**Product**
A self-clamping drilling jig for door locks. It guides two hole saws into a door: one through the face for the lock, one into the edge for the latch.

**Who needs it and why**
- Householders and fitters who hang a new door or add a lock.
- Drilled freehand, the two bores miss each other and the lock binds.

**Must fit**
- Door preparation to ANSI A156.115
- Doors 34.93 and 44.45 mm thick
- Backsets (door edge to lock bore centre) of 60.3 and 69.85 mm
- Hole saws of 54.0 mm (lock) and 25.4 mm (latch)
- The fork of our deadbolt locator: two sockets in the jig's top, 6 x 2.6 mm, at least 1.5 mm deep, 34 mm between centres, centred on the latch bore

**Targets**
- Lock guide within 0.5 mm of either backset
- Latch bore central in the door's edge within 0.5 mm, on both doors
- The two guides' axes square to each other within 0.5 degree, with the jig fastened
- Stays put under a 100 N push along the door
- Fastened, released and reset by hand, without tools
- The lock bore can be finished from the far face with the jig still in place, so that the face doesn't splinter
- Leaves no mark on a painted door

**Limits**
- Packs within 180 x 145 x 105 mm, in any setting
- Under 350 g

**Environment**
- Sawdust, damp garages and building sites
- Vans at up to 60 °C

**Volume**
- 30,000 a year

**Making**
We mould plastics and assemble in house, and have a general machine shop. Regular suppliers cover castings, pressings, turned and headed parts, heat treatment, plating, rubber and standard hardware.

---

**What the jig has to locate**

Two faces of the door fix both bores. The edge sets the backset, and one broad face sets the latch bore's place across the thickness. The frame therefore needs a wall on the face and a web on the edge, with the guides tied to both.

An L-shaped plate would do that, but it needs screws, which mark the door, or a separate clamp. A U over the edge can carry its own clamp in the third wall. I choose the U: a long wall with the lock guide, a web with the latch guide and a short wall with the clamp.

**Two thicknesses, one latch guide**

The door's centre lies 22.225 mm from the long wall on the thick door and 17.465 mm on the thin one. The latch guide could shift by that 4.76 mm, but then it needs its own slide and lock. Two jaws closing together would centre any door, but one of them would have to carry the lock guide.

A removable 4.76 mm spacer on the long wall brings the thin door's centre to 22.225 mm as well. The latch guide stays fixed in the frame. The jaw then has to cover 39.69 to 44.45 mm from the wall, instead of 34.93 to 44.45 mm.

Four hooks hold the spacer on the wall's edges. It slides on from the free end, and a pip on a spring finger drops into a hole in the wall.

**Two backsets, 9.55 mm apart**

Two fixed 54 mm guides would overlap, so one guide has to move. An eccentric insert turned half a turn would work, but it needs a round seat about 74 mm across. That would cut through the outer ribs at 34 mm above and below the axis.

An oblong seat only 65.4 mm high lets those ribs run past, broken only by narrow notches. The lock guide sits in a carrier that pulls out and goes back into one of two pairs of notches. Its keys are 3.8 mm wide in 4 mm notches, so the backset can wander by only 0.1 mm each way. Two sprung barbs snap behind a bevel at the seat's inner edge. Passing the seat bends each arm by 0.8 mm. With 1.5 mm of thickness and about 12.4 mm of length, the strain is 3 x 1.5 x 0.8 / (2 x 12.4²) = 1.2%, which ABS takes repeatedly.

**A clamp beside a spinning saw**

At the short backset the 54 mm saw reaches to 33.3 mm from the web. Everything on the clamp side has to stay below that at bore height, because the saw also comes in from there. The spindle stands 17 mm from the web and the knob is 24 mm across, so the knob ends at 29 mm. Short wall and pad are hollowed to a 30 mm radius round the short backset's axis, 3 mm clear of the saw.

A toggle lever would be quicker, but it gives full force over only about a millimetre of travel and would need an adjuster as well. An M10 x 1.5 screw covers the whole range and locks itself. The gap from rubber to bare wall runs from 36.5 to 46.5 mm.

At a friction of 0.15, the thread (about 1.0 mm) and the tip (about 0.5 mm) together act on an arm of 1.5 to 1.6 mm. A firm hand puts about 1.6 N m on the slim knob, which therefore gives about 1,015 N, and 1 N m gives 635 N. The parts are sized for 2 N m, or 1,270 N. With a friction of 0.3 on both door faces, 1 N m already holds 2 x 0.3 x 635 = 380 N.

The pad must not turn against the paint. Its 71 mm edge runs 0.5 mm from the web, which stops it within about a degree. A steel washer takes the spindle's thrust, and a shoulder screw draws the pad back. That screw is left-hand, so drag on its head while the clamp opens tightens it.

**A frame that carries the clamp force**

The force acts 18.25 mm from the middle of the web, a moment of 23 N m at 1,270 N. A bare web of 84 x 2.5 mm has a section modulus of 87.5 mm³ and would see 265 MPa, far too much for a moulding. Four ribs round the U, standing 17.5 mm out from the web, bring this down to about 26 MPa at their edges (29.5 N m about the new centroid, 13.8 mm from those edges, over 15,700 mm⁴).

The frame is about 100 cm³. In die-cast aluminium it would weigh 270 g, which leaves only 80 g for everything else. In 30% glass-filled nylon 6 it weighs about 136 g.

The spindle runs in a headed brass insert. The clamp presses the head and a groove into the nylon: 1,270 N on 52 mm² is about 25 MPa.

**Teeth against plastic**

Saw teeth would cut a plastic bore, so both guides are rings of case-hardened 16MnCr5, nickel plated. The lock ring is 10 mm long, and the latch ring 20 mm, so that it ends 0.3 mm from the door's edge. Both have 0.6 mm of play on the saw's diameter and a 1 mm lead-in. The plastic bores behind them are wider, so the teeth meet only steel up to a lean of about 4 degrees.

The lock ring is moulded into the ABS carrier. From 20 to 60 °C the plastic outgrows the steel by 0.09 mm a side, but it fills a groove 0.6 mm deep, so the ring stays in.

**How the pieces are made**

At 30,000 a year, moulds pay for all the plastic pieces.
- **Frame:** moulded round the latch ring and the insert. The mould opens across the door, so the ribs lie along the draw. Slides form the web's outside, the inside of the U and the locator sockets.
- **Carrier:** ABS, moulded round its ring, with small slides for the barbs.
- **Spacer:** ABS from a two-plate mould. Windows above the hooks let the steel reach them without slides.
- **Pad:** glass-filled nylon, cored from the back, with a TPE facing moulded on and held by headed pegs.
- **Rings:** turned from tube.
- **Spindle and shoulder screw:** cold headed, threads rolled, zinc plated. The ABS knob is too slim to core, and is moulded solid round the spindle's hexagon head.
- **Bought:** the M10 insert and an ISO 7089 M5 washer.

**Putting it together**

1. Hold the pad in the frame and lay the washer in its recess.
2. Run the spindle in through the insert until its tip shuts the washer in.
3. Fit the shoulder screw with thread locker at 1 N m, with the key passed through the hole in the long wall.
4. Slide on the spacer, which covers that hole.
5. Snap in the carrier, gauge both backsets and run the clamp through its travel.

**Check against the brief**

- **Saws:** met; bores are 54.6 and 26.0 mm.
- **Doors:** met; 2.0 mm to spare when slipping onto the thick door, 3.2 mm of closing travel left on the thin one.
- **Backsets:** met with the carrier fully seated; 0.1 mm of key play leaves 0.4 of the 0.5 mm for moulding error, and both are gauged.
- **Latch bore central:** not shown yet with moulding error, and still to be tried with common saws; nominally exact on both doors, 0.3 mm off with the saw's play. In a 10 mm ring, a saw that leans could start about 1 mm off. The latch ring is therefore 20 mm long, for about 19 g more, and holds the teeth, which are wider than the cup behind them, to within 0.6 mm of the edge. Even at a lean of 4 degrees the saw then starts only 0.3 + 0.6 x tan 4° = 0.34 mm off. That leaves 0.16 mm for the ring's place and the spacer's thickness, whose tolerances must be set to suit.
- **Guides square within 0.5 degree:** missed. The clamp bends the web. I estimate 0.47 degree at 1 N m and 0.95 degree at 2 N m, still to be tested. A twist on the carrier that lifts a key can add up to 1.6 degrees. Deeper ribs must make the web three times as stiff, so that even 2 N m bends it by only about 0.95 / 3 = 0.32 degree and leaves room for the moulding's own error, and the carrier needs a catch, worked by hand, that locks its keys down. With the longer lock ring and the knob's guard, both have to be worked out within the 33 g left under the limit; until then I advise 1 N m.
- **100 N push:** met by calculation; 380 N at 1 N m. On the lock guide, the push also pries the web off the edge with up to 100 x 52.85 / 42 = 126 N, or 161 N in all.
- **No tools:** met for the clamp, which needs 1 N m of the hand's 1.6; the pull that frees the carrier is still to be measured.
- **Finishing from the far face:** met up to a lean of about 4.1 degrees; 3 mm clear at pad and wall, and 33.3 - 17 - 12 = 4.3 mm at the knob. A saw that catches the knob can wrench the drill from the hand. Only the user limits the lean here, so a fixed guard between saw and knob has to be worked out. A 30 mm knob would leave only 1.3 mm, and at its outer end, 63 mm from the door's face and 0.2 mm slimmer a side, a lean of 1.4 degrees would use that up. The 24 mm knob costs some grip: where a firm hand would give 2 N m on 30 mm, it gives about 2 x 24 / 30 = 1.6 N m, and 1 N m is enough.
- **No marks:** to be tested. The rubber's mean pressure is about 0.9 MPa at 2 N m, but the door's other face lies on hard plastic, and with the spacer fitted on a rim and ribs only about 2 mm wide. If these mark the paint, wall and spacer need a soft facing.
- **Locator fork:** met; sockets are 1.8 mm deep.
- **Size:** met; 162 x 130 x 92 mm with the clamp fully open.
- **Mass:** about 317 g estimated, before the deeper ribs, the catch, the longer lock ring and the knob's guard; to be weighed.
- **60 °C, damp and sawdust:** to be tested; dust under the keys would tilt the lock guide, so the notches must stay easy to clear.

Other weak spots:
- The lock ring is short. 0.6 mm of play over 8.7 mm of plain bore lets a saw lean by about 4 degrees, and over the latch ring's 18.7 mm by about 1.8 degrees. A saw whose cup is slimmer than its teeth can lean further, so the user's hand still matters. On the thin door the teeth leave the lock ring 14.5 mm before the face and can start 0.3 + 14.5 x tan 4° = 1.3 mm off, so that ring must become longer.
- The knob's solid lobes are up to 6.8 mm thick, so their surface may sink a little in the mould.
- The nylon round the insert is only 3.4 to 3.6 mm thick.
- The pad bends under the screw. I estimate 20 to 55 MPa at 2 N m, the more the softer the rubber, still to be tested.
- I estimate local peaks of 50 to 56 MPa at the jaw's root at 2 N m, so that is the knob's limit.
- The pad's 0.3 mm end play can vanish at the tolerances' extremes, so each clamp is checked for free turning.

The model below doesn't have the deeper ribs, the carrier's catch, the longer lock ring or the knob's guard yet. All hold up its release, because the bores would miss the brief's limits and the saw could catch the knob.

design.py (build123d, millimetres) builds the pieces and their assembly, and ends with product, the parts list, where each made piece names the folder of its shop programs. Its other words: bodies: what moves as one, the first standing still; joins: how the copies of a body hold; joints: a tree, each at 0 in the pose drawn; after: joints that move first; holds_by: the pair that keeps a setting, or hand, or load; stops: copies that meet at the end of a range; loops: pins that close a linkage; followers: pushed along until they touch; order: each copy with the way it comes from, and how far; show: about six seconds of the product at work; stands: false if it is held, hung or bolted down; comes_out: pulls right out; limbs: a latch, tab or flap that bends as part of its piece; yearly: how many are made in a year; spec: the ratings, loads, sizes and flows of such a product; turn: leaves its place by turning.

FILE: design.py
"""Self-clamping drilling jig for door locks.

The door lies along +y against the long wall at x = 0, with its edge on the web at y = 0.
"""
from math import radians, tan

from build123d import *


# Standard preparation of 1-3/8 and 1-3/4 in doors for bored locks (ANSI A156.115)
BACKSET_SHORT, BACKSET_LONG = 60.3, 69.85
DOOR_THIN, DOOR_THICK = 34.93, 44.45
LOCK_SAW, LATCH_SAW = 54.0, 25.4
SAW_PLAY = 0.6
LATCH_X = DOOR_THICK / 2

# All mouldings
WALL = 2.5
DRAFT = 1
SLOPE = tan(radians(DRAFT))
EDGE_R = 0.6
ROOT_R = 1
PLAY = 0.3
SLIT = 1.5  # frees a spring arm

# Body
BODY_H = 84
LONG_WALL, NOSE_END, NOSE_H, LOBE_R = 116, 138.5, 41, 10
SHORT_X, SHORT_OUT, SHORT_WALL, CORNER_R = 54.5, 57.5, 45.5, 2
JAW_COVE, DOOR_COVE, COVE_H = 2.5, 0.5, 80  # round the inside corners of the U
SAW_CLEAR_R = 30  # the large saw passes short wall and pad from the far face
RIB_DEPTH, RIB_OUT, RIB_TIP, RIB_R = 20, 78, 2.8, 15
INNER_RIB_Z, OUTER_RIB_Z = 17.2, 34
# Each rib's height and its end on the long wall; its end on the short wall and the rake of that end
RIBS = [(INNER_RIB_Z, 129, 28, 30), (OUTER_RIB_Z, 107.5, 36, DRAFT)]
SEAT_Y, SEAT_SHIFT = (BACKSET_SHORT + BACKSET_LONG) / 2, BACKSET_LONG - BACKSET_SHORT
SEAT_D, COLLAR_D = 65.4, 70.4
RAMP_W, RAMP_L, RAMP_DEPTH = 3.7, 9, 2  # leads each barb of the carrier in
CATCH_DEPTH, CATCH_ANGLE = 1.5, 55  # the barbs snap behind a bevel at the seat's inner edge
CATCH_IN = RIB_DEPTH - CATCH_DEPTH
CATCH_R, CATCH_RISE = SEAT_D / 2 - CATCH_IN * SLOPE, tan(radians(CATCH_ANGLE))
LATCH_BOSS_D = 37
SPINDLE_Y, SPINDLE_BOSS_D, BOSS_OUT = 17, 18.5, 77
GUSSET_T, GUSSET_OUT, GUSSET_R, SPINDLE_HOLE_D = 3.4, 72, 2, 12
KEY_HOLE_D = 6.5
SOCKET_PITCH, SOCKET_W, SOCKET_T, SOCKET_DEPTH = 34, 6, 2.6, 2  # for the fork of a deadbolt locator
PANEL_L, PANEL_W, PANEL_DEPTH = 55, 11.5, 0.2  # shallow recess round the sockets, in the top rib and the web's rim
PANEL_Y, PANEL_FLOOR = PANEL_DEPTH - WALL, OUTER_RIB_Z + RIB_TIP / 2 - PANEL_DEPTH
SOCKET_FLOOR = OUTER_RIB_Z + RIB_TIP / 2 - SOCKET_DEPTH
EJECTOR_L, EJECTOR_W, EJECTOR_DEPTH = 7, 1.5, 0.15  # flat for an ejector blade on the edge of each rib

# Steel guide rings
LINER_L, BUSHING_L, RING_LEAD, RING_EDGE = 10, 20, 1, 0.3  # the bushing guides the saw's teeth almost to the door's edge
# Each ring is moulded in, and is knurled outside on both sides of a locking groove (from, to, depth)
BUSHING_NECK, LINER_NECK = (4, 6, 0.6), (6.5, 8.5, 0.6)
LINER_STEP = (0, 5.5, 1.3)  # its back is turned down to clear the carrier's spring arms
LINER_RECESS = 0.6
BUSHING_SUNK, LINER_SUNK = BUSHING_L - RING_EDGE, LINER_L + LINER_RECESS
LINER_D, LINER_BORE = 59.6, LOCK_SAW + SAW_PLAY
BUSHING_D, BUSHING_BORE = 31.4, LATCH_SAW + SAW_PLAY
LINER_RELIEF, BUSHING_RELIEF = LINER_BORE + 1.2, BUSHING_D - 2 * RING_EDGE  # the plastic bore behind each ring clears the saw's teeth

# Guide carrier
CARRIER_D, CARRIER_L = SEAT_D - 2 * PLAY, 18.5
KEY_W, KEY_L, KEY_TOP, KEY_PLAY = 4, 6, 35.8, 0.1
WING_W, WING_OUT = 15, 44
GROOVE_W, GROOVE_PITCH, GROOVE_DEPTH, GROOVE_IN = 2.8, 6, 3.5, 31.5
ARM_W, ARM_T, ARM_GAP, ARM_ROOT = 12, 1.5, 1.2, 6.5  # spring arm behind each key
SLOT_R = 0.4  # rounds the floor of each arm's slot, as the ring is shrunk tight on the liner
BARB_W, BARB_H, BARB_PRELOAD, BARB_LAND, BARB_END = 3.2, 0.8, 0.2, 0.2, 19.7
ARM_R = CARRIER_D / 2 - ARM_ROOT * SLOPE - ARM_T
BARB_CREST = CATCH_IN + (BARB_H - BARB_PRELOAD) / CATCH_RISE

# Spacer
SPACER_T, SPACER_H = (DOOR_THICK - DOOR_THIN) / 2, 92
SPACER_L, SPACER_NOSE, SPACER_NOSE_H, SPACER_R = 120.5, 141.5, 50, 15
WINDOW_D, WINDOW_H = 80, 68
HOOKS_Y, HOOK_L, HOOK_OUT, HOOK_LIP, HOOK_GAP = (30.5, 89), 15, 5.5, 39.8, 43.3
HOOK_WINDOW_L, HOOK_WINDOW_H, HOOK_THROAT = 19, 4.4, WALL + PLAY
HOOKS_AT = [Location((y, 0, 0), (0, 0, turn)) for y in HOOKS_Y for turn in (0, 180)]
TONGUE_W = 3
STIFFENER_T, STIFFENERS_Y = 1.8, (10, 112)  # ribs on the door side
FINGER_W, FINGER_T, FINGER_SUNK, PIP_D, PIP_H = 8, 1.7, 0.2, 6.6, 1.4  # spring finger whose pip drops into the long wall's key hole
FINGER_L = INNER_RIB_Z - STIFFENER_T / 2

# Clamp pad and its facing
PAD_X, PAD_T, PAD_H, PAD_GAP = 40, 7, 71, 0.5
PAD_SKIN, PAD_RIB_PITCH, SPINE_T, SPINE_PITCH = 3.4, 38, 3.4, 7  # the back is cored out between ribs
PAD_BOSS_D, HEAD_RECESS_D, HEAD_RECESS, WASHER_RECESS_D, WASHER_RECESS = 14.5, 8.6, 2.6, 10.2, 1
FACING_BORDER, FACING_START, FACING_SPLIT = 2.5, 4.5, 6
FACING_T, FACING_SUNK, FACING_HOLE_D, FACING_LEAD = 1.8, 0.8, 11, 0.8
PEG_D, PEG_HEAD_D, PEG_HEAD_H = 3, 5, 1.2  # headed pegs rivet the rubber through the pad
DIMPLE_Y, DIMPLE_Z, DIMPLE_D = 9, 14, 3
PEGS = [(y, side * z) for y, z in ((8, DIMPLE_Z), (8, 28), (36.5, 28)) for side in (1, -1)]
TREAD_Z, TREAD_W, TREAD_L, TREAD_DEPTH = (28.5, 31), 1.2, 34, 0.4

# Spindle, M10 x 1.5
THREAD_D, PITCH = 10, 1.5
THREAD_L, RUN_OUT, TIP_CHAMFER = 27, 2.5, 1
SHANK_D, SHANK_L = 10.5, 47  # the knob's mould seals on this plain shank, which is wider than the thread
HEX_AF, HEX_H = 12, 5

# Headed brass mould-in insert M10: its head lies in the short wall, and only its slimmer shank in the boss
INSERT_X, INSERT_D, INSERT_L = 55.5, 12, 15
INSERT_HEAD_D, INSERT_HEAD_H, INSERT_NECK = 14, 1.5, (7, 9.5, 0.3)

# Pad screw, M4 x 0.7 left-hand, set at 1 N m with thread locker, and ISO 7089 M5 washer
SCREW_D, SCREW_PITCH, SCREW_L, NECK_L, NECK_D = 4, 0.7, 8, 1.2, 3.1
SHOULDER_D, HEAD_D, HEAD_H, SOCKET_AF, SOCKET_H = 5, 8, 2.4, 2.5, 2
TAP_DRILL, TAP_DEPTH, DRILL_DEPTH = 3.3, 10, 13
WASHER_D, WASHER_BORE, WASHER_T, END_PLAY = 10, 5.3, 1, 0.3
SHOULDER_L = PAD_T - HEAD_RECESS - WASHER_RECESS + WASHER_T + END_PLAY

# Knob
KNOB_X, KNOB_D, KNOB_L, KNOB_EDGE = 79.5, 24, 23, 1.6  # slim, as the large saw passes it from the far face
HUB_D, HUB_ROOT_D, GRIP_Z = 14.5, 17.5, 9.5
LOBES, FLUTE_R, FLUTE_DEPTH = 6, 5.5, 2.2
DISH_D, DISH_DEPTH = 14, 0.5
KNOB_FLOOR = KNOB_L - DISH_DEPTH - WALL

# Places along the spindle
WASHER_X = PAD_X + PAD_T - WASHER_RECESS
TIP_X = WASHER_X + WASHER_T
TRAVEL_IN, TRAVEL_OUT = KNOB_X - BOSS_OUT, SHORT_X - PAD_X - PAD_T
AXIS_Z = SPACER_H / 2

# Turns that lay a piece's z across the door, toward the knob or away from it
TO_KNOB, FROM_KNOB = (90, 90, 0), (90, -90, 0)

# Rings and insert in their holders
BUSHING_AT = Location((LATCH_X, BUSHING_SUNK - RIB_DEPTH, 0), (90, 0, 0))
INSERT_AT = Location((INSERT_X, SPINDLE_Y, 0), TO_KNOB)
LINER_AT = Location((0, 0, LINER_SUNK), (180, 0, 0))

FROM_MIN = (Align.MIN, Align.CENTER)
ON_BASE = (Align.CENTER, Align.CENTER, Align.MIN)
HANGING = (Align.CENTER, Align.CENTER, Align.MAX)


def lobed_outline(start, length, height, nose_end, nose_height, radius):
    """Outline of long wall and spacer: square at the web, three lobes at the free end."""
    with BuildSketch() as outline:
        with Locations((start, 0)):
            Rectangle(length - start, height, align=FROM_MIN)
            Rectangle(nose_end - start, nose_height, align=FROM_MIN)
        corners = outline.vertices().group_by(Axis.X)
        fillet(corners[2] + corners[1].sort_by(Axis.Y)[::3], radius)
    return outline.sketch


def jaw_outline(start, height):
    """Outline of short wall and pad, hollowed to clear the large saw."""
    with BuildSketch() as outline:
        with Locations((start, 0)):
            Rectangle(SHORT_WALL - start, height, align=FROM_MIN)
        with Locations((BACKSET_SHORT, 0)):
            Circle(SAW_CLEAR_R, mode=Mode.SUBTRACT)
        fillet(outline.vertices().group_by(Axis.X)[-1], CORNER_R)
    return outline.sketch


def rib(long_end, short_end, rake):
    """One rib round the outside of the U. It thins toward its edge on all three sides."""
    root = RIB_TIP / 2 + RIB_DEPTH * SLOPE
    inside, lean, run = WALL / 2, RIB_DEPTH * SLOPE, root / SLOPE
    fall = (RIB_OUT - SHORT_OUT + inside) * tan(radians(rake))
    with BuildPart() as plate:
        with BuildSketch() as plan:
            Polygon((-RIB_DEPTH, -RIB_DEPTH), (RIB_OUT, -RIB_DEPTH), (RIB_OUT, short_end - fall), (SHORT_OUT - inside, short_end),
                    (SHORT_OUT - inside, -inside), (-inside, -inside), (-inside, long_end), (-RIB_DEPTH, long_end - lean), align=None)
            columns = plan.vertices().group_by(Axis.X)
            fillet(columns[0] + columns[-1], RIB_R)
        extrude(amount=RIB_TIP, both=True)
        for plane, width in ((Plane.XZ, SHORT_OUT - WALL), (Plane.YZ, NOSE_END)):
            with BuildSketch(plane):
                Polygon((-run, 0), (0, -root), (width, -root), (width + run, 0), (width, root), (0, root), align=None)
            extrude(amount=NOSE_END, both=True, mode=Mode.INTERSECT)
    return plate.part


def tapered(profile, plane, length):
    """A profile drawn out from a plane, narrowing by the draft."""
    return plane * Solid.extrude_taper(profile.face(), (0, 0, length), DRAFT)


def across_door(x, y=0, way=1):
    """A plane across the door's thickness, with its first axis along the door."""
    return Plane((x, y, 0), x_dir=(0, 1, 0), z_dir=(way, 0, 0))


def from_above(z, x=0, y=0):
    """A level plane that looks down."""
    return Plane((x, y, z), x_dir=(1, 0, 0), z_dir=(0, 0, -1))


def body_walls():
    """Long wall, web and short wall."""
    with BuildPart() as walls:
        with BuildSketch(Plane.YZ):
            add(lobed_outline(-WALL, LONG_WALL, BODY_H, NOSE_END, NOSE_H, LOBE_R))
        extrude(amount=-WALL)
        with BuildSketch(Plane.YZ):
            add(jaw_outline(-WALL, BODY_H))
        extrude(amount=SHORT_OUT)
        # The long wall's inner face is the datum, so the short wall takes the draft of both
        with BuildSketch(mode=Mode.PRIVATE) as mouth:
            Polygon((0, 0), (SHORT_X, 0), (SHORT_X + SLOPE * LONG_WALL, LONG_WALL), (0, LONG_WALL), align=None)
        corners = mouth.vertices().group_by(Axis.Y)[0].sort_by(Axis.X)
        coved = mouth.face().fillet_2d(DOOR_COVE, corners[:1])
        extrude(coved.fillet_2d(JAW_COVE, coved.vertices().sort_by_distance(corners[1])[:1]), BODY_H, both=True, mode=Mode.SUBTRACT)
        for side in (1, -1):
            extrude(Pos(Z=side * COVE_H / 2) * mouth.face(), BODY_H, (0, 0, side), mode=Mode.SUBTRACT)
        fillet(walls.faces().sort_by(Axis.Y)[0].edges().filter_by(Axis.Z), ROOT_R)
        outside = walls.faces().sort_by(Axis.X)
        fillet([e for face in (outside[0], outside[-1]) for e in face.edges() if e.center().Y > 0], EDGE_R)
    return walls.part


def body_frame():
    """The four ribs, blended into the collar of the guide seat and the latch boss."""
    reach = RIB_DEPTH - WALL / 2
    with BuildPart() as frame:
        for z, *ends in RIBS:
            with Locations((0, 0, z), (0, 0, -z)):
                add(rib(*ends))
        with BuildSketch(mode=Mode.PRIVATE) as collar:
            SlotCenterToCenter(SEAT_SHIFT, COLLAR_D + 2 * reach * SLOPE)
        add(tapered(collar.sketch, across_door(-WALL / 2, SEAT_Y, -1), reach))
        with Locations(Plane.XZ.offset(WALL / 2) * Pos(LATCH_X, 0)):
            Cone(LATCH_BOSS_D / 2 + reach * SLOPE, LATCH_BOSS_D / 2, reach, align=ON_BASE, rotation=(0, 0, 90))
        fillet([e for e in frame.edges() if abs(e.length - reach) < 0.1 and e.is_interior], ROOT_R)
        corners = [f for f in frame.faces().filter_by(GeomType.CYLINDER) if f.radius and abs(f.radius - RIB_R) < 0.01]
        fillet([e for f in corners for e in f.edges() if e.length > RIB_R], EDGE_R)
    return frame.part


def spindle_boss():
    """Carries the insert, and is blended into a gusset that ties it to the inner ribs"""
    start = SHORT_OUT - WALL / 2
    length = BOSS_OUT - start
    with BuildPart() as boss:
        with BuildSketch(mode=Mode.PRIVATE) as gusset:
            Rectangle(GUSSET_T, 2 * INNER_RIB_Z)
        add(tapered(gusset.sketch, across_door(start, SPINDLE_Y), GUSSET_OUT - start))
        fillet(boss.faces().sort_by(Axis.X)[-1].edges().filter_by(Axis.Z), EDGE_R)
        with Locations(across_door(start, SPINDLE_Y)):
            Cone(SPINDLE_BOSS_D / 2 + length * SLOPE, SPINDLE_BOSS_D / 2, length, align=ON_BASE)
        fillet([e for e in boss.edges(Select.NEW) if e.center().X > SHORT_OUT], GUSSET_R)
        fillet(boss.faces().sort_by(Axis.X)[-1].edges(), EDGE_R)
    return boss.part


def catch_grooves():
    """The bevels for the carrier's barbs run out along the wall's inner face, so that the mould's slide can leave them"""
    with BuildPart() as grooves:
        with BuildSketch(Plane.XZ.offset(KEY_W - BACKSET_SHORT)):
            Polygon((0, CATCH_R - CATCH_DEPTH), (0, CATCH_R + CATCH_DEPTH * CATCH_RISE), (-CATCH_DEPTH, CATCH_R), align=None)
            mirror(about=Plane.XZ)
        extrude(amount=-LONG_WALL)
    return grooves.part


def make_body():
    with BuildPart() as body:
        add(body_walls())
        add(body_frame())
        fillet(body.edges(Select.NEW), EDGE_R)
        add(spindle_boss())
        fillet(body.edges(Select.NEW), EDGE_R)
        # The insert is moulded in from the door's side, and the clamp presses its head into the wall
        with Locations(INSERT_AT):
            add(insert_blank(), mode=Mode.SUBTRACT)
            Cylinder(INSERT_HEAD_D / 2, WALL, align=HANGING, mode=Mode.SUBTRACT)
        with Locations(across_door(INSERT_X + INSERT_L, SPINDLE_Y)):
            Cone(SPINDLE_HOLE_D / 2, SPINDLE_HOLE_D / 2 + INSERT_L * SLOPE, INSERT_L, align=ON_BASE, mode=Mode.SUBTRACT)
        # Oblong seat, with a pair of notches for each backset and a recess for each wing
        with BuildSketch(mode=Mode.PRIVATE) as seat:
            SlotCenterToCenter(SEAT_SHIFT, SEAT_D)
        add(tapered(seat.sketch, across_door(-RIB_DEPTH, SEAT_Y), RIB_DEPTH + WALL), mode=Mode.SUBTRACT)
        with BuildSketch(mode=Mode.PRIVATE) as notch:
            Rectangle(KEY_W, BODY_H)
        for backset in (BACKSET_SHORT, BACKSET_LONG):
            add(tapered(notch.sketch, across_door(-RIB_DEPTH, backset), KEY_L), mode=Mode.SUBTRACT)
            mouth, lean = SEAT_D / 2 + RAMP_DEPTH, RAMP_DEPTH / RAMP_L + SLOPE
            with BuildSketch(Plane.XZ.offset(-backset)):
                Polygon((-RIB_DEPTH, -mouth), (0, lean * RIB_DEPTH - mouth), (0, mouth - lean * RIB_DEPTH), (-RIB_DEPTH, mouth), align=None)
            extrude(amount=RAMP_W / 2, both=True, mode=Mode.SUBTRACT)
        with BuildSketch(mode=Mode.PRIVATE) as recess:
            Rectangle(2 * WING_OUT, WING_W + 2 * PLAY)
        add(tapered(recess.sketch, across_door(-RIB_DEPTH, SEAT_Y), KEY_L), mode=Mode.SUBTRACT)
        add(catch_grooves(), mode=Mode.SUBTRACT)
        # Bed of the latch bushing, and the relieved bore behind it
        with Locations(BUSHING_AT):
            behind = RIB_DEPTH - BUSHING_SUNK
            add(ring_blank(BUSHING_D, BUSHING_L, BUSHING_NECK), mode=Mode.SUBTRACT)
            Cone(BUSHING_RELIEF / 2 + behind * SLOPE, BUSHING_RELIEF / 2, behind, align=HANGING, mode=Mode.SUBTRACT)
        # Hole for the pad screw's key and the spacer's pip
        with Locations(across_door(0, SPINDLE_Y)):
            Hole(KEY_HOLE_D / 2, WALL)
        # Recessed panel and locator sockets in the top rib
        with BuildSketch(Plane.XY.offset(PANEL_FLOOR)), Locations((0, PANEL_Y)):
            Rectangle(PANEL_L, PANEL_W, align=(Align.MIN, Align.MAX))
        extrude(amount=BODY_H / 2 - PANEL_FLOOR, taper=-DRAFT, mode=Mode.SUBTRACT)
        with BuildSketch(Plane.XY.offset(SOCKET_FLOOR)):
            with Locations((LATCH_X, PANEL_Y)), GridLocations(SOCKET_PITCH, 0, 2, 1):
                Rectangle(SOCKET_W, SOCKET_T, align=(Align.CENTER, Align.MAX))
        extrude(amount=SOCKET_DEPTH, mode=Mode.SUBTRACT)
        with Locations(*[(-RIB_DEPTH, 0, side * z) for z, *_ in RIBS for side in (1, -1)]):
            Box(2 * EJECTOR_DEPTH, EJECTOR_L, EJECTOR_W, mode=Mode.SUBTRACT)
    return body.part


def necked(outside, length, *necks):
    """The outside of a ring or insert, without its knurl. Its back lies at z = 0."""
    with BuildPart() as blank:
        Cylinder(outside / 2, length, align=ON_BASE)
        with BuildSketch(Plane.XZ):
            for start, end, depth in necks:
                with Locations((outside / 2, (start + end) / 2)):
                    Rectangle(2 * depth, end - start)
        revolve(mode=Mode.SUBTRACT)
    return blank.part


def ring_blank(outside, length, *necks):
    with BuildPart() as blank:
        add(necked(outside, length, *necks))
        ends = blank.faces().sort_by(Axis.Z)
        chamfer(ends[0].edges() + ends[-1].edges(), RING_EDGE)
    return blank.part


def guide_ring(outside, bore, length, *necks):
    with BuildPart() as ring:
        add(ring_blank(outside, length, *necks))
        Hole(bore / 2)
        back, mouth = ring.edges().filter_by(GeomType.CIRCLE).group_by(SortBy.RADIUS)[0].sort_by(Axis.Z)
        chamfer(mouth, RING_LEAD)
        chamfer(back, RING_EDGE)
    return ring.part


def make_guide_liner():
    """Guides a 2-1/8 in hole saw."""
    return guide_ring(LINER_D, LINER_BORE, LINER_L, LINER_NECK, LINER_STEP)


def make_latch_bushing():
    """Guides a 1 in hole saw."""
    return guide_ring(BUSHING_D, BUSHING_BORE, BUSHING_L, BUSHING_NECK)


def arm_slot():
    """Frees a spring arm from the carrier's wall, behind it and at both sides"""
    depth = CARRIER_L - ARM_ROOT
    lean = depth * SLOPE
    fan = ARM_W + 2 * (SLIT + lean)  # the slits' outer sides are radial, and leave square corners on the ring
    with BuildSketch() as slot:
        Circle(SEAT_D / 2 + SLIT)
        Circle(ARM_R + lean, mode=Mode.SUBTRACT)
        Rectangle(ARM_W - 2 * lean, 2 * SEAT_D, mode=Mode.INTERSECT)
        arm = slot.sketch_local
        Circle(SEAT_D / 2 + SLIT)
        Circle(ARM_R - ARM_GAP - lean, mode=Mode.SUBTRACT)
        Polygon((0, 0), (fan, 2 * ARM_R), (-fan, 2 * ARM_R), align=None, mode=Mode.INTERSECT)
        add(arm, mode=Mode.SUBTRACT)
    return tapered(slot.sketch, from_above(CARRIER_L), depth)

def barb():
    """Drawn unbent: its flank presses on the seat's bevel and draws the keys onto their floors"""
    crest, foot = CATCH_R + BARB_H, ARM_R + PLAY
    lead = BARB_END - BARB_CREST - BARB_LAND
    with BuildPart() as tooth:
        with BuildSketch(Plane.YZ):
            Polygon((foot, BARB_CREST - (crest - foot) / CATCH_RISE), (crest, BARB_CREST), (crest, BARB_CREST + BARB_LAND),
                    (crest - lead, BARB_END), (foot, BARB_END), align=None)
        extrude(amount=BARB_W / 2, both=True)
    return tooth.part

def make_guide_carrier():
    """Its face lies at z = 0, and the wings along x."""
    with BuildPart() as carrier:
        with BuildSketch():
            Circle(CARRIER_D / 2)
        extrude(amount=CARRIER_L, taper=DRAFT)
        with BuildSketch():
            Rectangle(KEY_W - 2 * KEY_PLAY, 2 * KEY_TOP)
        extrude(amount=KEY_L, taper=DRAFT)
        with BuildSketch() as wings:
            Circle(WING_OUT)
            Rectangle(SEAT_Y * 2, WING_W, mode=Mode.INTERSECT)
            fillet(wings.vertices(), ROOT_R)
        extrude(amount=KEY_L, taper=DRAFT)
        fillet([e for e in carrier.edges(Select.NEW) if abs(e.length - KEY_L) < 0.1], EDGE_R)
        with BuildPart(mode=Mode.SUBTRACT) as grooves:
            with BuildSketch():
                with GridLocations(2 * WING_OUT, GROOVE_PITCH, 2, 2):
                    RectangleRounded(2 * (WING_OUT - GROOVE_IN), GROOVE_W, ROOT_R + 0.2)
            extrude(amount=GROOVE_DEPTH, taper=DRAFT)
            fillet(grooves.edges().group_by(Axis.Z)[-1], ROOT_R)
        fillet(carrier.faces().sort_by(Axis.Z)[0].edges(), RING_EDGE)
        with PolarLocations(0, 2):
            add(arm_slot(), mode=Mode.SUBTRACT)
            add(barb())
        fillet([e for e in carrier.edges().filter_by_position(Axis.Z, ARM_ROOT - 0.01, ARM_ROOT + 0.01) if e.is_interior], SLOT_R)
        # The liner is moulded in a little below the face; the plastic fills its groove and laps its front chamfer
        mouth, behind = LINER_D / 2 - RING_EDGE, CARRIER_L - LINER_SUNK
        with Locations(LINER_AT):
            add(ring_blank(LINER_D, LINER_L, LINER_NECK, LINER_STEP), mode=Mode.SUBTRACT)
        Cone(mouth + LINER_RECESS * SLOPE, mouth, LINER_RECESS, align=ON_BASE, mode=Mode.SUBTRACT)
        with Locations((0, 0, LINER_SUNK)):
            Cone(LINER_RELIEF / 2, LINER_RELIEF / 2 + behind * SLOPE, behind, align=ON_BASE, mode=Mode.SUBTRACT)
        fillet(carrier.faces().sort_by(Axis.Z)[0].inner_wires().edges(), RING_EDGE)
    return carrier.part


def make_spacer():
    """Its face to the long wall lies at z = 0, the hooks below it, and x runs along the door."""
    outline = lobed_outline(0, SPACER_L, SPACER_H, SPACER_NOSE, SPACER_NOSE_H, SPACER_R)
    with BuildPart() as spacer:
        with BuildSketch():
            add(outline)
        extrude(amount=SPACER_T, taper=DRAFT)
        fillet(spacer.faces().sort_by(Axis.Z)[-1].edges() + spacer.faces().sort_by(Axis.X)[0].edges().group_by(Axis.Z)[1], EDGE_R)
        # Its corner clears the cove between long wall and web
        with BuildSketch(Plane.XZ):
            RegularPolygon(DOOR_COVE, 4)
        extrude(amount=SPACER_H, both=True, mode=Mode.SUBTRACT)
        # The door side is cored out between a rim and ribs
        with BuildSketch(Plane.XY.offset(WALL)):
            add(outline)
            offset(amount=-WALL, kind=Kind.INTERSECTION)
            with Locations((0, INNER_RIB_Z), (0, -INNER_RIB_Z)):
                Rectangle(SPACER_NOSE, STIFFENER_T, align=FROM_MIN, mode=Mode.SUBTRACT)
            with Locations(*[(y, 0) for y in STIFFENERS_Y]):
                Rectangle(STIFFENER_T, SPACER_H, mode=Mode.SUBTRACT)
            with Locations((0, SPACER_H / 2), (0, -SPACER_H / 2)):
                Rectangle(2 * STIFFENERS_Y[1], SPACER_H - 2 * HOOK_GAP, mode=Mode.SUBTRACT)
        extrude(amount=SPACER_T, mode=Mode.SUBTRACT)
        with BuildSketch(mode=Mode.PRIVATE) as window:
            Circle(WINDOW_D / 2)
            Rectangle(WINDOW_D + WALL, WINDOW_H, mode=Mode.INTERSECT)
        add(tapered(window.sketch, from_above(SPACER_T, x=SEAT_Y), SPACER_T), mode=Mode.SUBTRACT)
        # Four hooks, each over a window through which the mould forms it
        with Locations(*HOOKS_AT):
            add(hook_window(), mode=Mode.SUBTRACT)
            add(hook())
        # A slit frees the finger, which is thinned from the door's side
        with BuildSketch(), Locations((SPINDLE_Y, FINGER_L)):
            Rectangle(FINGER_W + 2 * SLIT, FINGER_L + FINGER_W / 2 + SLIT, align=(Align.CENTER, Align.MAX))
        extrude(amount=WALL, mode=Mode.SUBTRACT)
        with Locations((SPINDLE_Y, FINGER_L, FINGER_SUNK)):
            Box(FINGER_W, FINGER_L + FINGER_W / 2, FINGER_T, align=(Align.CENTER, Align.MAX, Align.MIN))
        fillet(spacer.edges().sort_by_distance((SPINDLE_Y, FINGER_L, FINGER_SUNK + FINGER_T))[0], EDGE_R)
        with Locations((SPINDLE_Y, 0, FINGER_SUNK)):
            Cone(PIP_D / 2 - PIP_H, PIP_D / 2, PIP_H, align=HANGING)
    return spacer.part


def hook_window():
    with BuildSketch() as window:
        Rectangle(HOOK_WINDOW_L, HOOK_WINDOW_H)
    return tapered(window.sketch, from_above(SPACER_T, y=HOOK_GAP - HOOK_WINDOW_H / 2), SPACER_T + HOOK_THROAT)


def hook():
    """Reaches over the long wall's edge. A tongue inside it centres the spacer."""
    with BuildPart() as claw:
        with BuildSketch(), Locations((0, HOOK_LIP)):
            Rectangle(HOOK_L, SPACER_H / 2 - HOOK_LIP, align=(Align.CENTER, Align.MIN))
        extrude(amount=-HOOK_OUT)
        draft(claw.faces().filter_by(Plane.XY, reverse=True), from_above(0), DRAFT)
        fillet(claw.faces().sort_by(Axis.Z)[0].edges() + claw.edges().group_by(Axis.Z)[1], EDGE_R)
        add(hook_window(), mode=Mode.SUBTRACT)
        with Locations((0, BODY_H / 2 + PLAY, 0)):
            Box(TONGUE_W, WALL, HOOK_THROAT, align=(Align.CENTER, Align.MIN, Align.MAX))
    return claw.part


def make_pad_facing():
    """Two treaded patches, parted from the web's side as far as the screw. It shares the pad's origin."""
    face = FACING_SUNK - FACING_T
    with BuildPart() as facing:
        with BuildSketch(Plane.XY.offset(face)) as outline:
            add(jaw_outline(FACING_START - FACING_BORDER, PAD_H))
            offset(amount=-FACING_BORDER)
            Rectangle(SPINDLE_Y, FACING_SPLIT, align=FROM_MIN, mode=Mode.SUBTRACT)
            with Locations((SPINDLE_Y, 0)):
                Circle(FACING_HOLE_D / 2, mode=Mode.SUBTRACT)
            fillet(outline.vertices(), ROOT_R)
        extrude(amount=FACING_T)
        # The door's corner rides up a bevel
        chamfer(facing.faces().sort_by(Axis.Z)[0].edges(), FACING_LEAD)
        with Locations(*PEGS), Locations((0, 0, PAD_SKIN)):
            Cylinder(PEG_D / 2, PAD_SKIN, align=HANGING)
            Cylinder(PEG_HEAD_D / 2, PEG_HEAD_H, align=HANGING)
        with BuildSketch(Plane.XY.offset(face)):
            with Locations(*[(FACING_START + WALL + TREAD_L / 2, side * z) for z in TREAD_Z for side in (1, -1)]):
                SlotOverall(TREAD_L, TREAD_W)
            with Locations((DIMPLE_Y, DIMPLE_Z), (DIMPLE_Y, -DIMPLE_Z)):
                Circle(DIMPLE_D / 2)
        extrude(amount=TREAD_DEPTH, mode=Mode.SUBTRACT)
    return facing.part


def make_clamp_pad():
    """Its face lies at z = 0, and x runs along the door."""
    outline = jaw_outline(PAD_GAP, PAD_H)
    with BuildPart() as pad:
        with BuildSketch():
            add(outline)
        extrude(amount=PAD_T, taper=DRAFT)
        fillet(pad.faces().sort_by(Axis.Z)[0].edges(), EDGE_R)
        # Its back edge clears the cove at the jaw's root
        fillet(pad.faces().sort_by(Axis.Z)[-1].edges().sort_by(Axis.X)[0], JAW_COVE)
        with BuildSketch(mode=Mode.PRIVATE) as cells:
            add(outline)
            offset(amount=-PAD_SKIN, kind=Kind.INTERSECTION)
            with Locations((SPINDLE_Y, 0)):
                Circle(PAD_BOSS_D / 2, mode=Mode.SUBTRACT)
                with GridLocations(SPINE_PITCH, 0, 2, 1):
                    Rectangle(SPINE_T, PAD_H, mode=Mode.SUBTRACT)
                Rectangle(2 * SHORT_WALL, SPINE_T, mode=Mode.SUBTRACT)
                with GridLocations(0, PAD_RIB_PITCH, 1, 2):
                    Rectangle(2 * SHORT_WALL, STIFFENER_T, mode=Mode.SUBTRACT)
            fillet(cells.vertices(), EDGE_R)
        for cell in cells.faces():
            add(tapered(cell, from_above(PAD_T), PAD_T - PAD_SKIN), mode=Mode.SUBTRACT)
        add(make_pad_facing(), mode=Mode.SUBTRACT)
        with Locations((SPINDLE_Y, 0, 0)):
            Hole(HEAD_RECESS_D / 2, HEAD_RECESS)
        with Locations((SPINDLE_Y, 0, PAD_T)):
            CounterBoreHole(WASHER_BORE / 2, WASHER_RECESS_D / 2, WASHER_RECESS)
    return pad.part


def spindle_blank():
    """Headed and rolled, with its tip at z = 0."""
    with BuildPart() as blank:
        Cylinder(THREAD_D / 2, SHANK_L, align=ON_BASE)
        with Locations((0, 0, SHANK_L)):
            Cylinder(SHANK_D / 2, SHANK_L - THREAD_L - RUN_OUT, align=HANGING)
        with BuildSketch(Plane.XY.offset(SHANK_L)):
            RegularPolygon(HEX_AF / 2, 6, major_radius=False)
        extrude(amount=HEX_H)
    return blank.part


def make_spindle():
    with BuildPart() as spindle:
        add(spindle_blank())
        chamfer(spindle.faces().sort_by(Axis.Z)[0].edges(), TIP_CHAMFER)
        Hole(SCREW_D / 2, TAP_DEPTH)
        Hole(TAP_DRILL / 2, DRILL_DEPTH)
    return spindle.part


def knob_shell():
    """The hub's end lies at z = 0."""
    grip = KNOB_L - GRIP_Z
    with BuildPart() as knob:
        with Locations((0, 0, GRIP_Z)):
            Cone(KNOB_D / 2, KNOB_D / 2 - grip * SLOPE, grip, align=ON_BASE)
            with PolarLocations(KNOB_D / 2 - FLUTE_DEPTH + FLUTE_R, LOBES, 180 / LOBES):
                Cone(FLUTE_R, FLUTE_R + grip * SLOPE, grip, align=ON_BASE, mode=Mode.SUBTRACT)
        fillet([e for e in knob.edges() if abs(e.center().Z - GRIP_Z - grip / 2) < 1 and abs(e.center().Y) > 0.01], KNOB_EDGE)
        ends = knob.faces().filter_by(Plane.XY).sort_by(Axis.Z)
        fillet(ends[0].edges() + ends[-1].edges(), ROOT_R)
        Cone(HUB_D / 2, HUB_ROOT_D / 2, KNOB_FLOOR, align=ON_BASE)
        fillet(knob.faces().sort_by(Axis.Z)[0].edges(), EDGE_R)
        with Locations((0, 0, KNOB_L)):
            Hole(DISH_D / 2, DISH_DEPTH)
    return knob.part


def make_knob():
    with BuildPart() as knob:
        add(knob_shell())
        with Locations((0, 0, TIP_X - KNOB_X)):
            add(spindle_blank(), mode=Mode.SUBTRACT)
    return knob.part


def make_pad_screw():
    """Its shoulder's end lies at z = 0, and the thread below it."""
    with BuildPart() as screw:
        Cylinder(SHOULDER_D / 2, SHOULDER_L, align=ON_BASE)
        with Locations((0, 0, SHOULDER_L)):
            Cylinder(HEAD_D / 2, HEAD_H, align=ON_BASE)
        chamfer(screw.faces().sort_by(Axis.Z)[-1].edges(), RING_EDGE)
        with Locations((0, 0, -SCREW_L)):
            Cylinder(NECK_D / 2, SCREW_L, align=ON_BASE)
            Cylinder(SCREW_D / 2, SCREW_L - NECK_L, align=ON_BASE)
        chamfer(screw.faces().sort_by(Axis.Z)[0].edges(), (SCREW_D - NECK_D) / 2)
        with BuildSketch(Plane.XY.offset(SHOULDER_L + HEAD_H)):
            RegularPolygon(SOCKET_AF / 2, 6, major_radius=False)
        extrude(amount=-SOCKET_H, mode=Mode.SUBTRACT)
    return screw.part


def make_washer():
    with BuildPart() as washer:
        Cylinder(WASHER_D / 2, WASHER_T, align=ON_BASE)
        Hole(WASHER_BORE / 2)
    return washer.part


def insert_blank():
    """Its head's face lies at z = 0."""
    with BuildPart() as blank:
        add(necked(INSERT_D, INSERT_L, INSERT_NECK))
        Cylinder(INSERT_HEAD_D / 2, INSERT_HEAD_H, align=ON_BASE)
    return blank.part


def make_insert():
    """Headed brass mould-in insert, drawn without its knurls"""
    with BuildPart() as insert:
        add(insert_blank())
        Hole(THREAD_D / 2)
    return insert.part


if __name__ == "__main__":
    assembly = Compound(children=[
        Location((0, 0, AXIS_Z)) * make_body(),  # Body-1
        Location((0, 0, AXIS_Z)) * BUSHING_AT * make_latch_bushing(),  # Latch bushing-1
        Location((-RIB_DEPTH, BACKSET_LONG, AXIS_Z), TO_KNOB) * make_guide_carrier(),  # Guide carrier-1
        Location((-RIB_DEPTH, BACKSET_LONG, AXIS_Z), TO_KNOB) * LINER_AT * make_guide_liner(),  # Guide liner-1
        Location((0, 0, AXIS_Z), TO_KNOB) * make_spacer(),  # Spacer-1
        Location((0, 0, AXIS_Z)) * INSERT_AT * make_insert(),  # Insert-1
        Location((TIP_X, SPINDLE_Y, AXIS_Z), TO_KNOB) * make_spindle(),  # Spindle-1
        Location((KNOB_X, SPINDLE_Y, AXIS_Z), TO_KNOB) * make_knob(),  # Knob-1
        Location((WASHER_X, SPINDLE_Y, AXIS_Z), TO_KNOB) * make_washer(),  # Washer-1
        Location((PAD_X, 0, AXIS_Z), TO_KNOB) * make_clamp_pad(),  # Clamp pad-1
        Location((PAD_X, 0, AXIS_Z), TO_KNOB) * make_pad_facing(),  # Pad facing-1
        Location((TIP_X, SPINDLE_Y, AXIS_Z), FROM_KNOB) * make_pad_screw(),  # Pad screw-1
    ])

RED, GREY = "#921c27 plastic", "#85878a plastic"
TURNS_IN, TURNS_OUT = 360 * TRAVEL_IN / PITCH, 360 * TRAVEL_OUT / PITCH
KNOB_TORQUE, CLAMP_FORCE = 2, 1270  # N m that the parts are sized for, and the N that this gives with a friction of 0.15
ARM_BEND, FINGER_BEND = 5, 5.5  # degrees; enough to lift barb and pip clear
ARM_BOX, ARM_BACK, FINGER_BOX = (ARM_W + SLIT) / 2, ARM_R - ARM_GAP + 0.1, (FINGER_W + SLIT) / 2
CARRIER_PULL, SPACER_PULL = RIB_DEPTH + 2, LONG_WALL - HOOKS_Y[0] + HOOK_L

product = {
    "name": "Door lock drilling jig",
    "yearly": 30000,
    "pieces": {
        "Body": {"folder": "body", "material": "PA6-GF30", "finish": GREY},
        "Latch bushing": {"folder": "latch_bushing", "material": "case-hardening steel 16MnCr5", "finish": "nickel"},
        "Guide carrier": {"folder": "guide_carrier", "material": "ABS", "finish": RED},
        "Guide liner": {"folder": "guide_liner", "material": "case-hardening steel 16MnCr5", "finish": "nickel"},
        "Spacer": {"folder": "spacer", "material": "ABS", "finish": RED},
        "Insert": {"bought": f"knurled brass mould-in insert M10, {INSERT_D} x {INSERT_L}, head {INSERT_HEAD_D}",
                   "material": "brass C360", "finish": "brass", "threads": [
            {"male": False, "d": THREAD_D, "pitch": PITCH, "from": [0, 0, 0], "to": [0, 0, INSERT_L]}]},
        # The M4 threads of spindle and pad screw are left-hand, which their listing can't say
        "Spindle": {"folder": "spindle", "material": "cold-heading steel C10C", "finish": "zinc steel", "threads": [
            {"male": True, "d": THREAD_D, "pitch": PITCH, "from": [0, 0, 0], "to": [0, 0, THREAD_L]},
            {"male": False, "d": SCREW_D, "pitch": SCREW_PITCH, "from": [0, 0, 0], "to": [0, 0, TAP_DEPTH]}]},
        "Knob": {"folder": "knob", "material": "ABS", "finish": RED},
        "Washer": {"bought": "ISO7089 M5"},
        "Clamp pad": {"folder": "clamp_pad", "material": "PA6-GF30", "finish": GREY},
        "Pad facing": {"folder": "pad_facing", "material": "TPE", "finish": "black rubber"},  # a grade that bonds to nylon
        "Pad screw": {"folder": "pad_screw", "material": "bolt steel 23MnB4", "finish": "zinc steel", "threads": [
            {"male": True, "d": SCREW_D, "pitch": SCREW_PITCH, "from": [0, 0, -SCREW_L], "to": [0, 0, -NECK_L]}]},
    },
    "bodies": {
        "frame": ["Body-1", "Latch bushing-1", "Insert-1"],
        "spindle": ["Spindle-1", "Knob-1", "Pad screw-1"],
        "pad": ["Clamp pad-1", "Pad facing-1", "Washer-1"],
        "guide": ["Guide carrier-1", "Guide liner-1"],
        "spacer": ["Spacer-1"],
    },
    "joins": [
        ["Body-1", "Latch bushing-1", "overmould"],
        ["Body-1", "Insert-1", "overmould"],
        ["Guide carrier-1", "Guide liner-1", "overmould"],
        ["Knob-1", "Spindle-1", "overmould"],
        ["Pad facing-1", "Clamp pad-1", "overmould"],
    ],
    "joints": [
        {"name": "clamp", "type": "screw", "on": "frame", "moves": "spindle", "at": [BOSS_OUT, SPINDLE_Y, AXIS_Z], "axis": [-1, 0, 0],
         "pitch": PITCH, "range": [-TURNS_OUT, TURNS_IN]},
        # The pad has no track: it hangs on its screw, and the web keeps it from turning
        {"name": "pad", "type": "slide", "on": "frame", "moves": "pad", "at": [PAD_X, SPINDLE_Y, AXIS_Z], "axis": [-1, 0, 0],
         "range": [-TRAVEL_OUT, TRAVEL_IN]},
        # Once out, the guide is free in the hand and is moved to the other notches
        {"name": "backset", "type": "turn-slide", "on": "frame", "moves": "guide", "at": [-RIB_DEPTH, SEAT_Y, AXIS_Z], "axis": [-1, 0, 0],
         "range": {"slide": [0, CARRIER_PULL], "turn": [0, 180]}, "after": {"backset.slide": CARRIER_PULL}, "comes_out": True,
         "holds_by": ["upper arm", "Body-1"]},
        {"name": "spacer", "type": "slide", "on": "frame", "moves": "spacer", "at": [0, 0, AXIS_Z], "axis": [0, 1, 0],
         "range": [0, SPACER_PULL], "comes_out": True, "holds_by": ["finger", "Body-1"]},
    ],
    "limbs": [
        {"name": "upper arm", "of": "Guide carrier-1", "at": [ARM_ROOT - RIB_DEPTH, BACKSET_LONG, AXIS_Z + ARM_R], "axis": [0, 1, 0],
         "range": [0, ARM_BEND], "box": [[-ARM_BOX, ARM_BACK, ARM_ROOT], [ARM_BOX, KEY_TOP, RIB_DEPTH]]},
        {"name": "lower arm", "of": "Guide carrier-1", "at": [ARM_ROOT - RIB_DEPTH, BACKSET_LONG, AXIS_Z - ARM_R], "axis": [0, -1, 0],
         "range": [0, ARM_BEND], "box": [[-ARM_BOX, -KEY_TOP, ARM_ROOT], [ARM_BOX, -ARM_BACK, RIB_DEPTH]]},
        {"name": "finger", "of": "Spacer-1", "at": [FINGER_SUNK + FINGER_T / 2, SPINDLE_Y, AXIS_Z + FINGER_L], "axis": [0, -1, 0], "range": [0, FINGER_BEND],
         "box": [[SPINDLE_Y - FINGER_BOX, -FINGER_BOX, -WALL], [SPINDLE_Y + FINGER_BOX, FINGER_L - 0.1, WALL]]},
    ],
    "followers": [{"joint": limb, "between": [limb, "Body-1"], "toward": -1} for limb in ("upper arm", "lower arm", "finger")],
    "loops": [{"between": ["pad", "spindle"], "at": [WASHER_X, SPINDLE_Y, AXIS_Z], "axis": [1, 0, 0]}],
    "stops": [
        {"joint": "clamp", "at": TURNS_IN, "between": ["Knob-1", "Body-1"]},
        {"joint": "clamp", "at": -TURNS_OUT, "between": ["Clamp pad-1", "Body-1"]},
        {"joint": "spacer", "at": 0, "between": ["Spacer-1", "Body-1"]},
    ],

    "order": [
        # Bushing, insert, liner, spindle and pad each stand in a mould, and their partner is moulded round them, not pushed on
        {"put": ["Latch bushing-1"]},
        {"put": ["Body-1"], "from": [0, 1, 0], "travel": 25},
        {"put": ["Insert-1"], "path": [[-20, 0, 0], [0, 0, 60]]},
        {"group": "jaw", "steps": [{"put": ["Clamp pad-1"]}, {"put": ["Pad facing-1"], "from": [-1, 0, 0], "travel": 10}]},
        {"put": ["@jaw"], "path": [[-5, 0, 0], [0, 0, 85]]},
        # The pad is held with its back up; the washer is laid in its recess, and the spindle is run down to shut it in
        {"put": ["Washer-1"], "path": [[3, 0, 0], [0, 40, 0]]},
        {"group": "handle", "steps": [{"put": ["Spindle-1"]}, {"put": ["Knob-1"], "from": [1, 0, 0], "travel": 25}]},
        {"put": ["@handle"], "from": [1, 0, 0], "travel": 40},
        {"put": ["Pad screw-1"], "path": [[-20, 0, 0], [0, 0, 60]]},
        {"put": ["Spacer-1"], "from": [0, 1, 0], "travel": 145},
        {"group": "guide", "steps": [{"put": ["Guide liner-1"]}, {"put": ["Guide carrier-1"], "from": [1, 0, 0], "travel": 15}]},
        {"put": ["@guide"], "from": [-1, 0, 0], "travel": 25},
    ],
    "show": [
        {"move": {"backset.slide": CARRIER_PULL}, "seconds": 0.6},
        {"move": {"backset.turn": 180}, "seconds": 0.8},
        {"move": {"backset.slide": 0}, "seconds": 0.6},
        {"move": {"clamp": -TURNS_OUT}, "seconds": 1.5},
        {"move": {"spacer": SPACER_PULL}, "seconds": 0.7},
        {"move": {"spacer": 0}, "seconds": 0.7},
        {"move": {"clamp": 0}, "seconds": 1.5},
    ],
    "stands": False,  # it is held in the hand or clamped on a door
    "spec": {
        "size": [122, 162, 92],
        "grams": 317,
        # 1 N m, half of what the parts are sized for, is enough to hold the jig on a door
        "work": [{"drive": "clamp", "by": "hand", "out": "pad", "travel": TRAVEL_IN + TRAVEL_OUT, "newtons": CLAMP_FORCE / 2}],
        "loads": [{"joint": "clamp", "newton_metres": KNOB_TORQUE},
                  {"on": "Clamp pad-1", "newtons": CLAMP_FORCE, "way": [1, 0, 0], "at": [PAD_X, SPINDLE_Y, AXIS_Z]},
                  {"on": "Guide liner-1", "newtons": 100, "way": [0, 0, -1]}],
    },
}
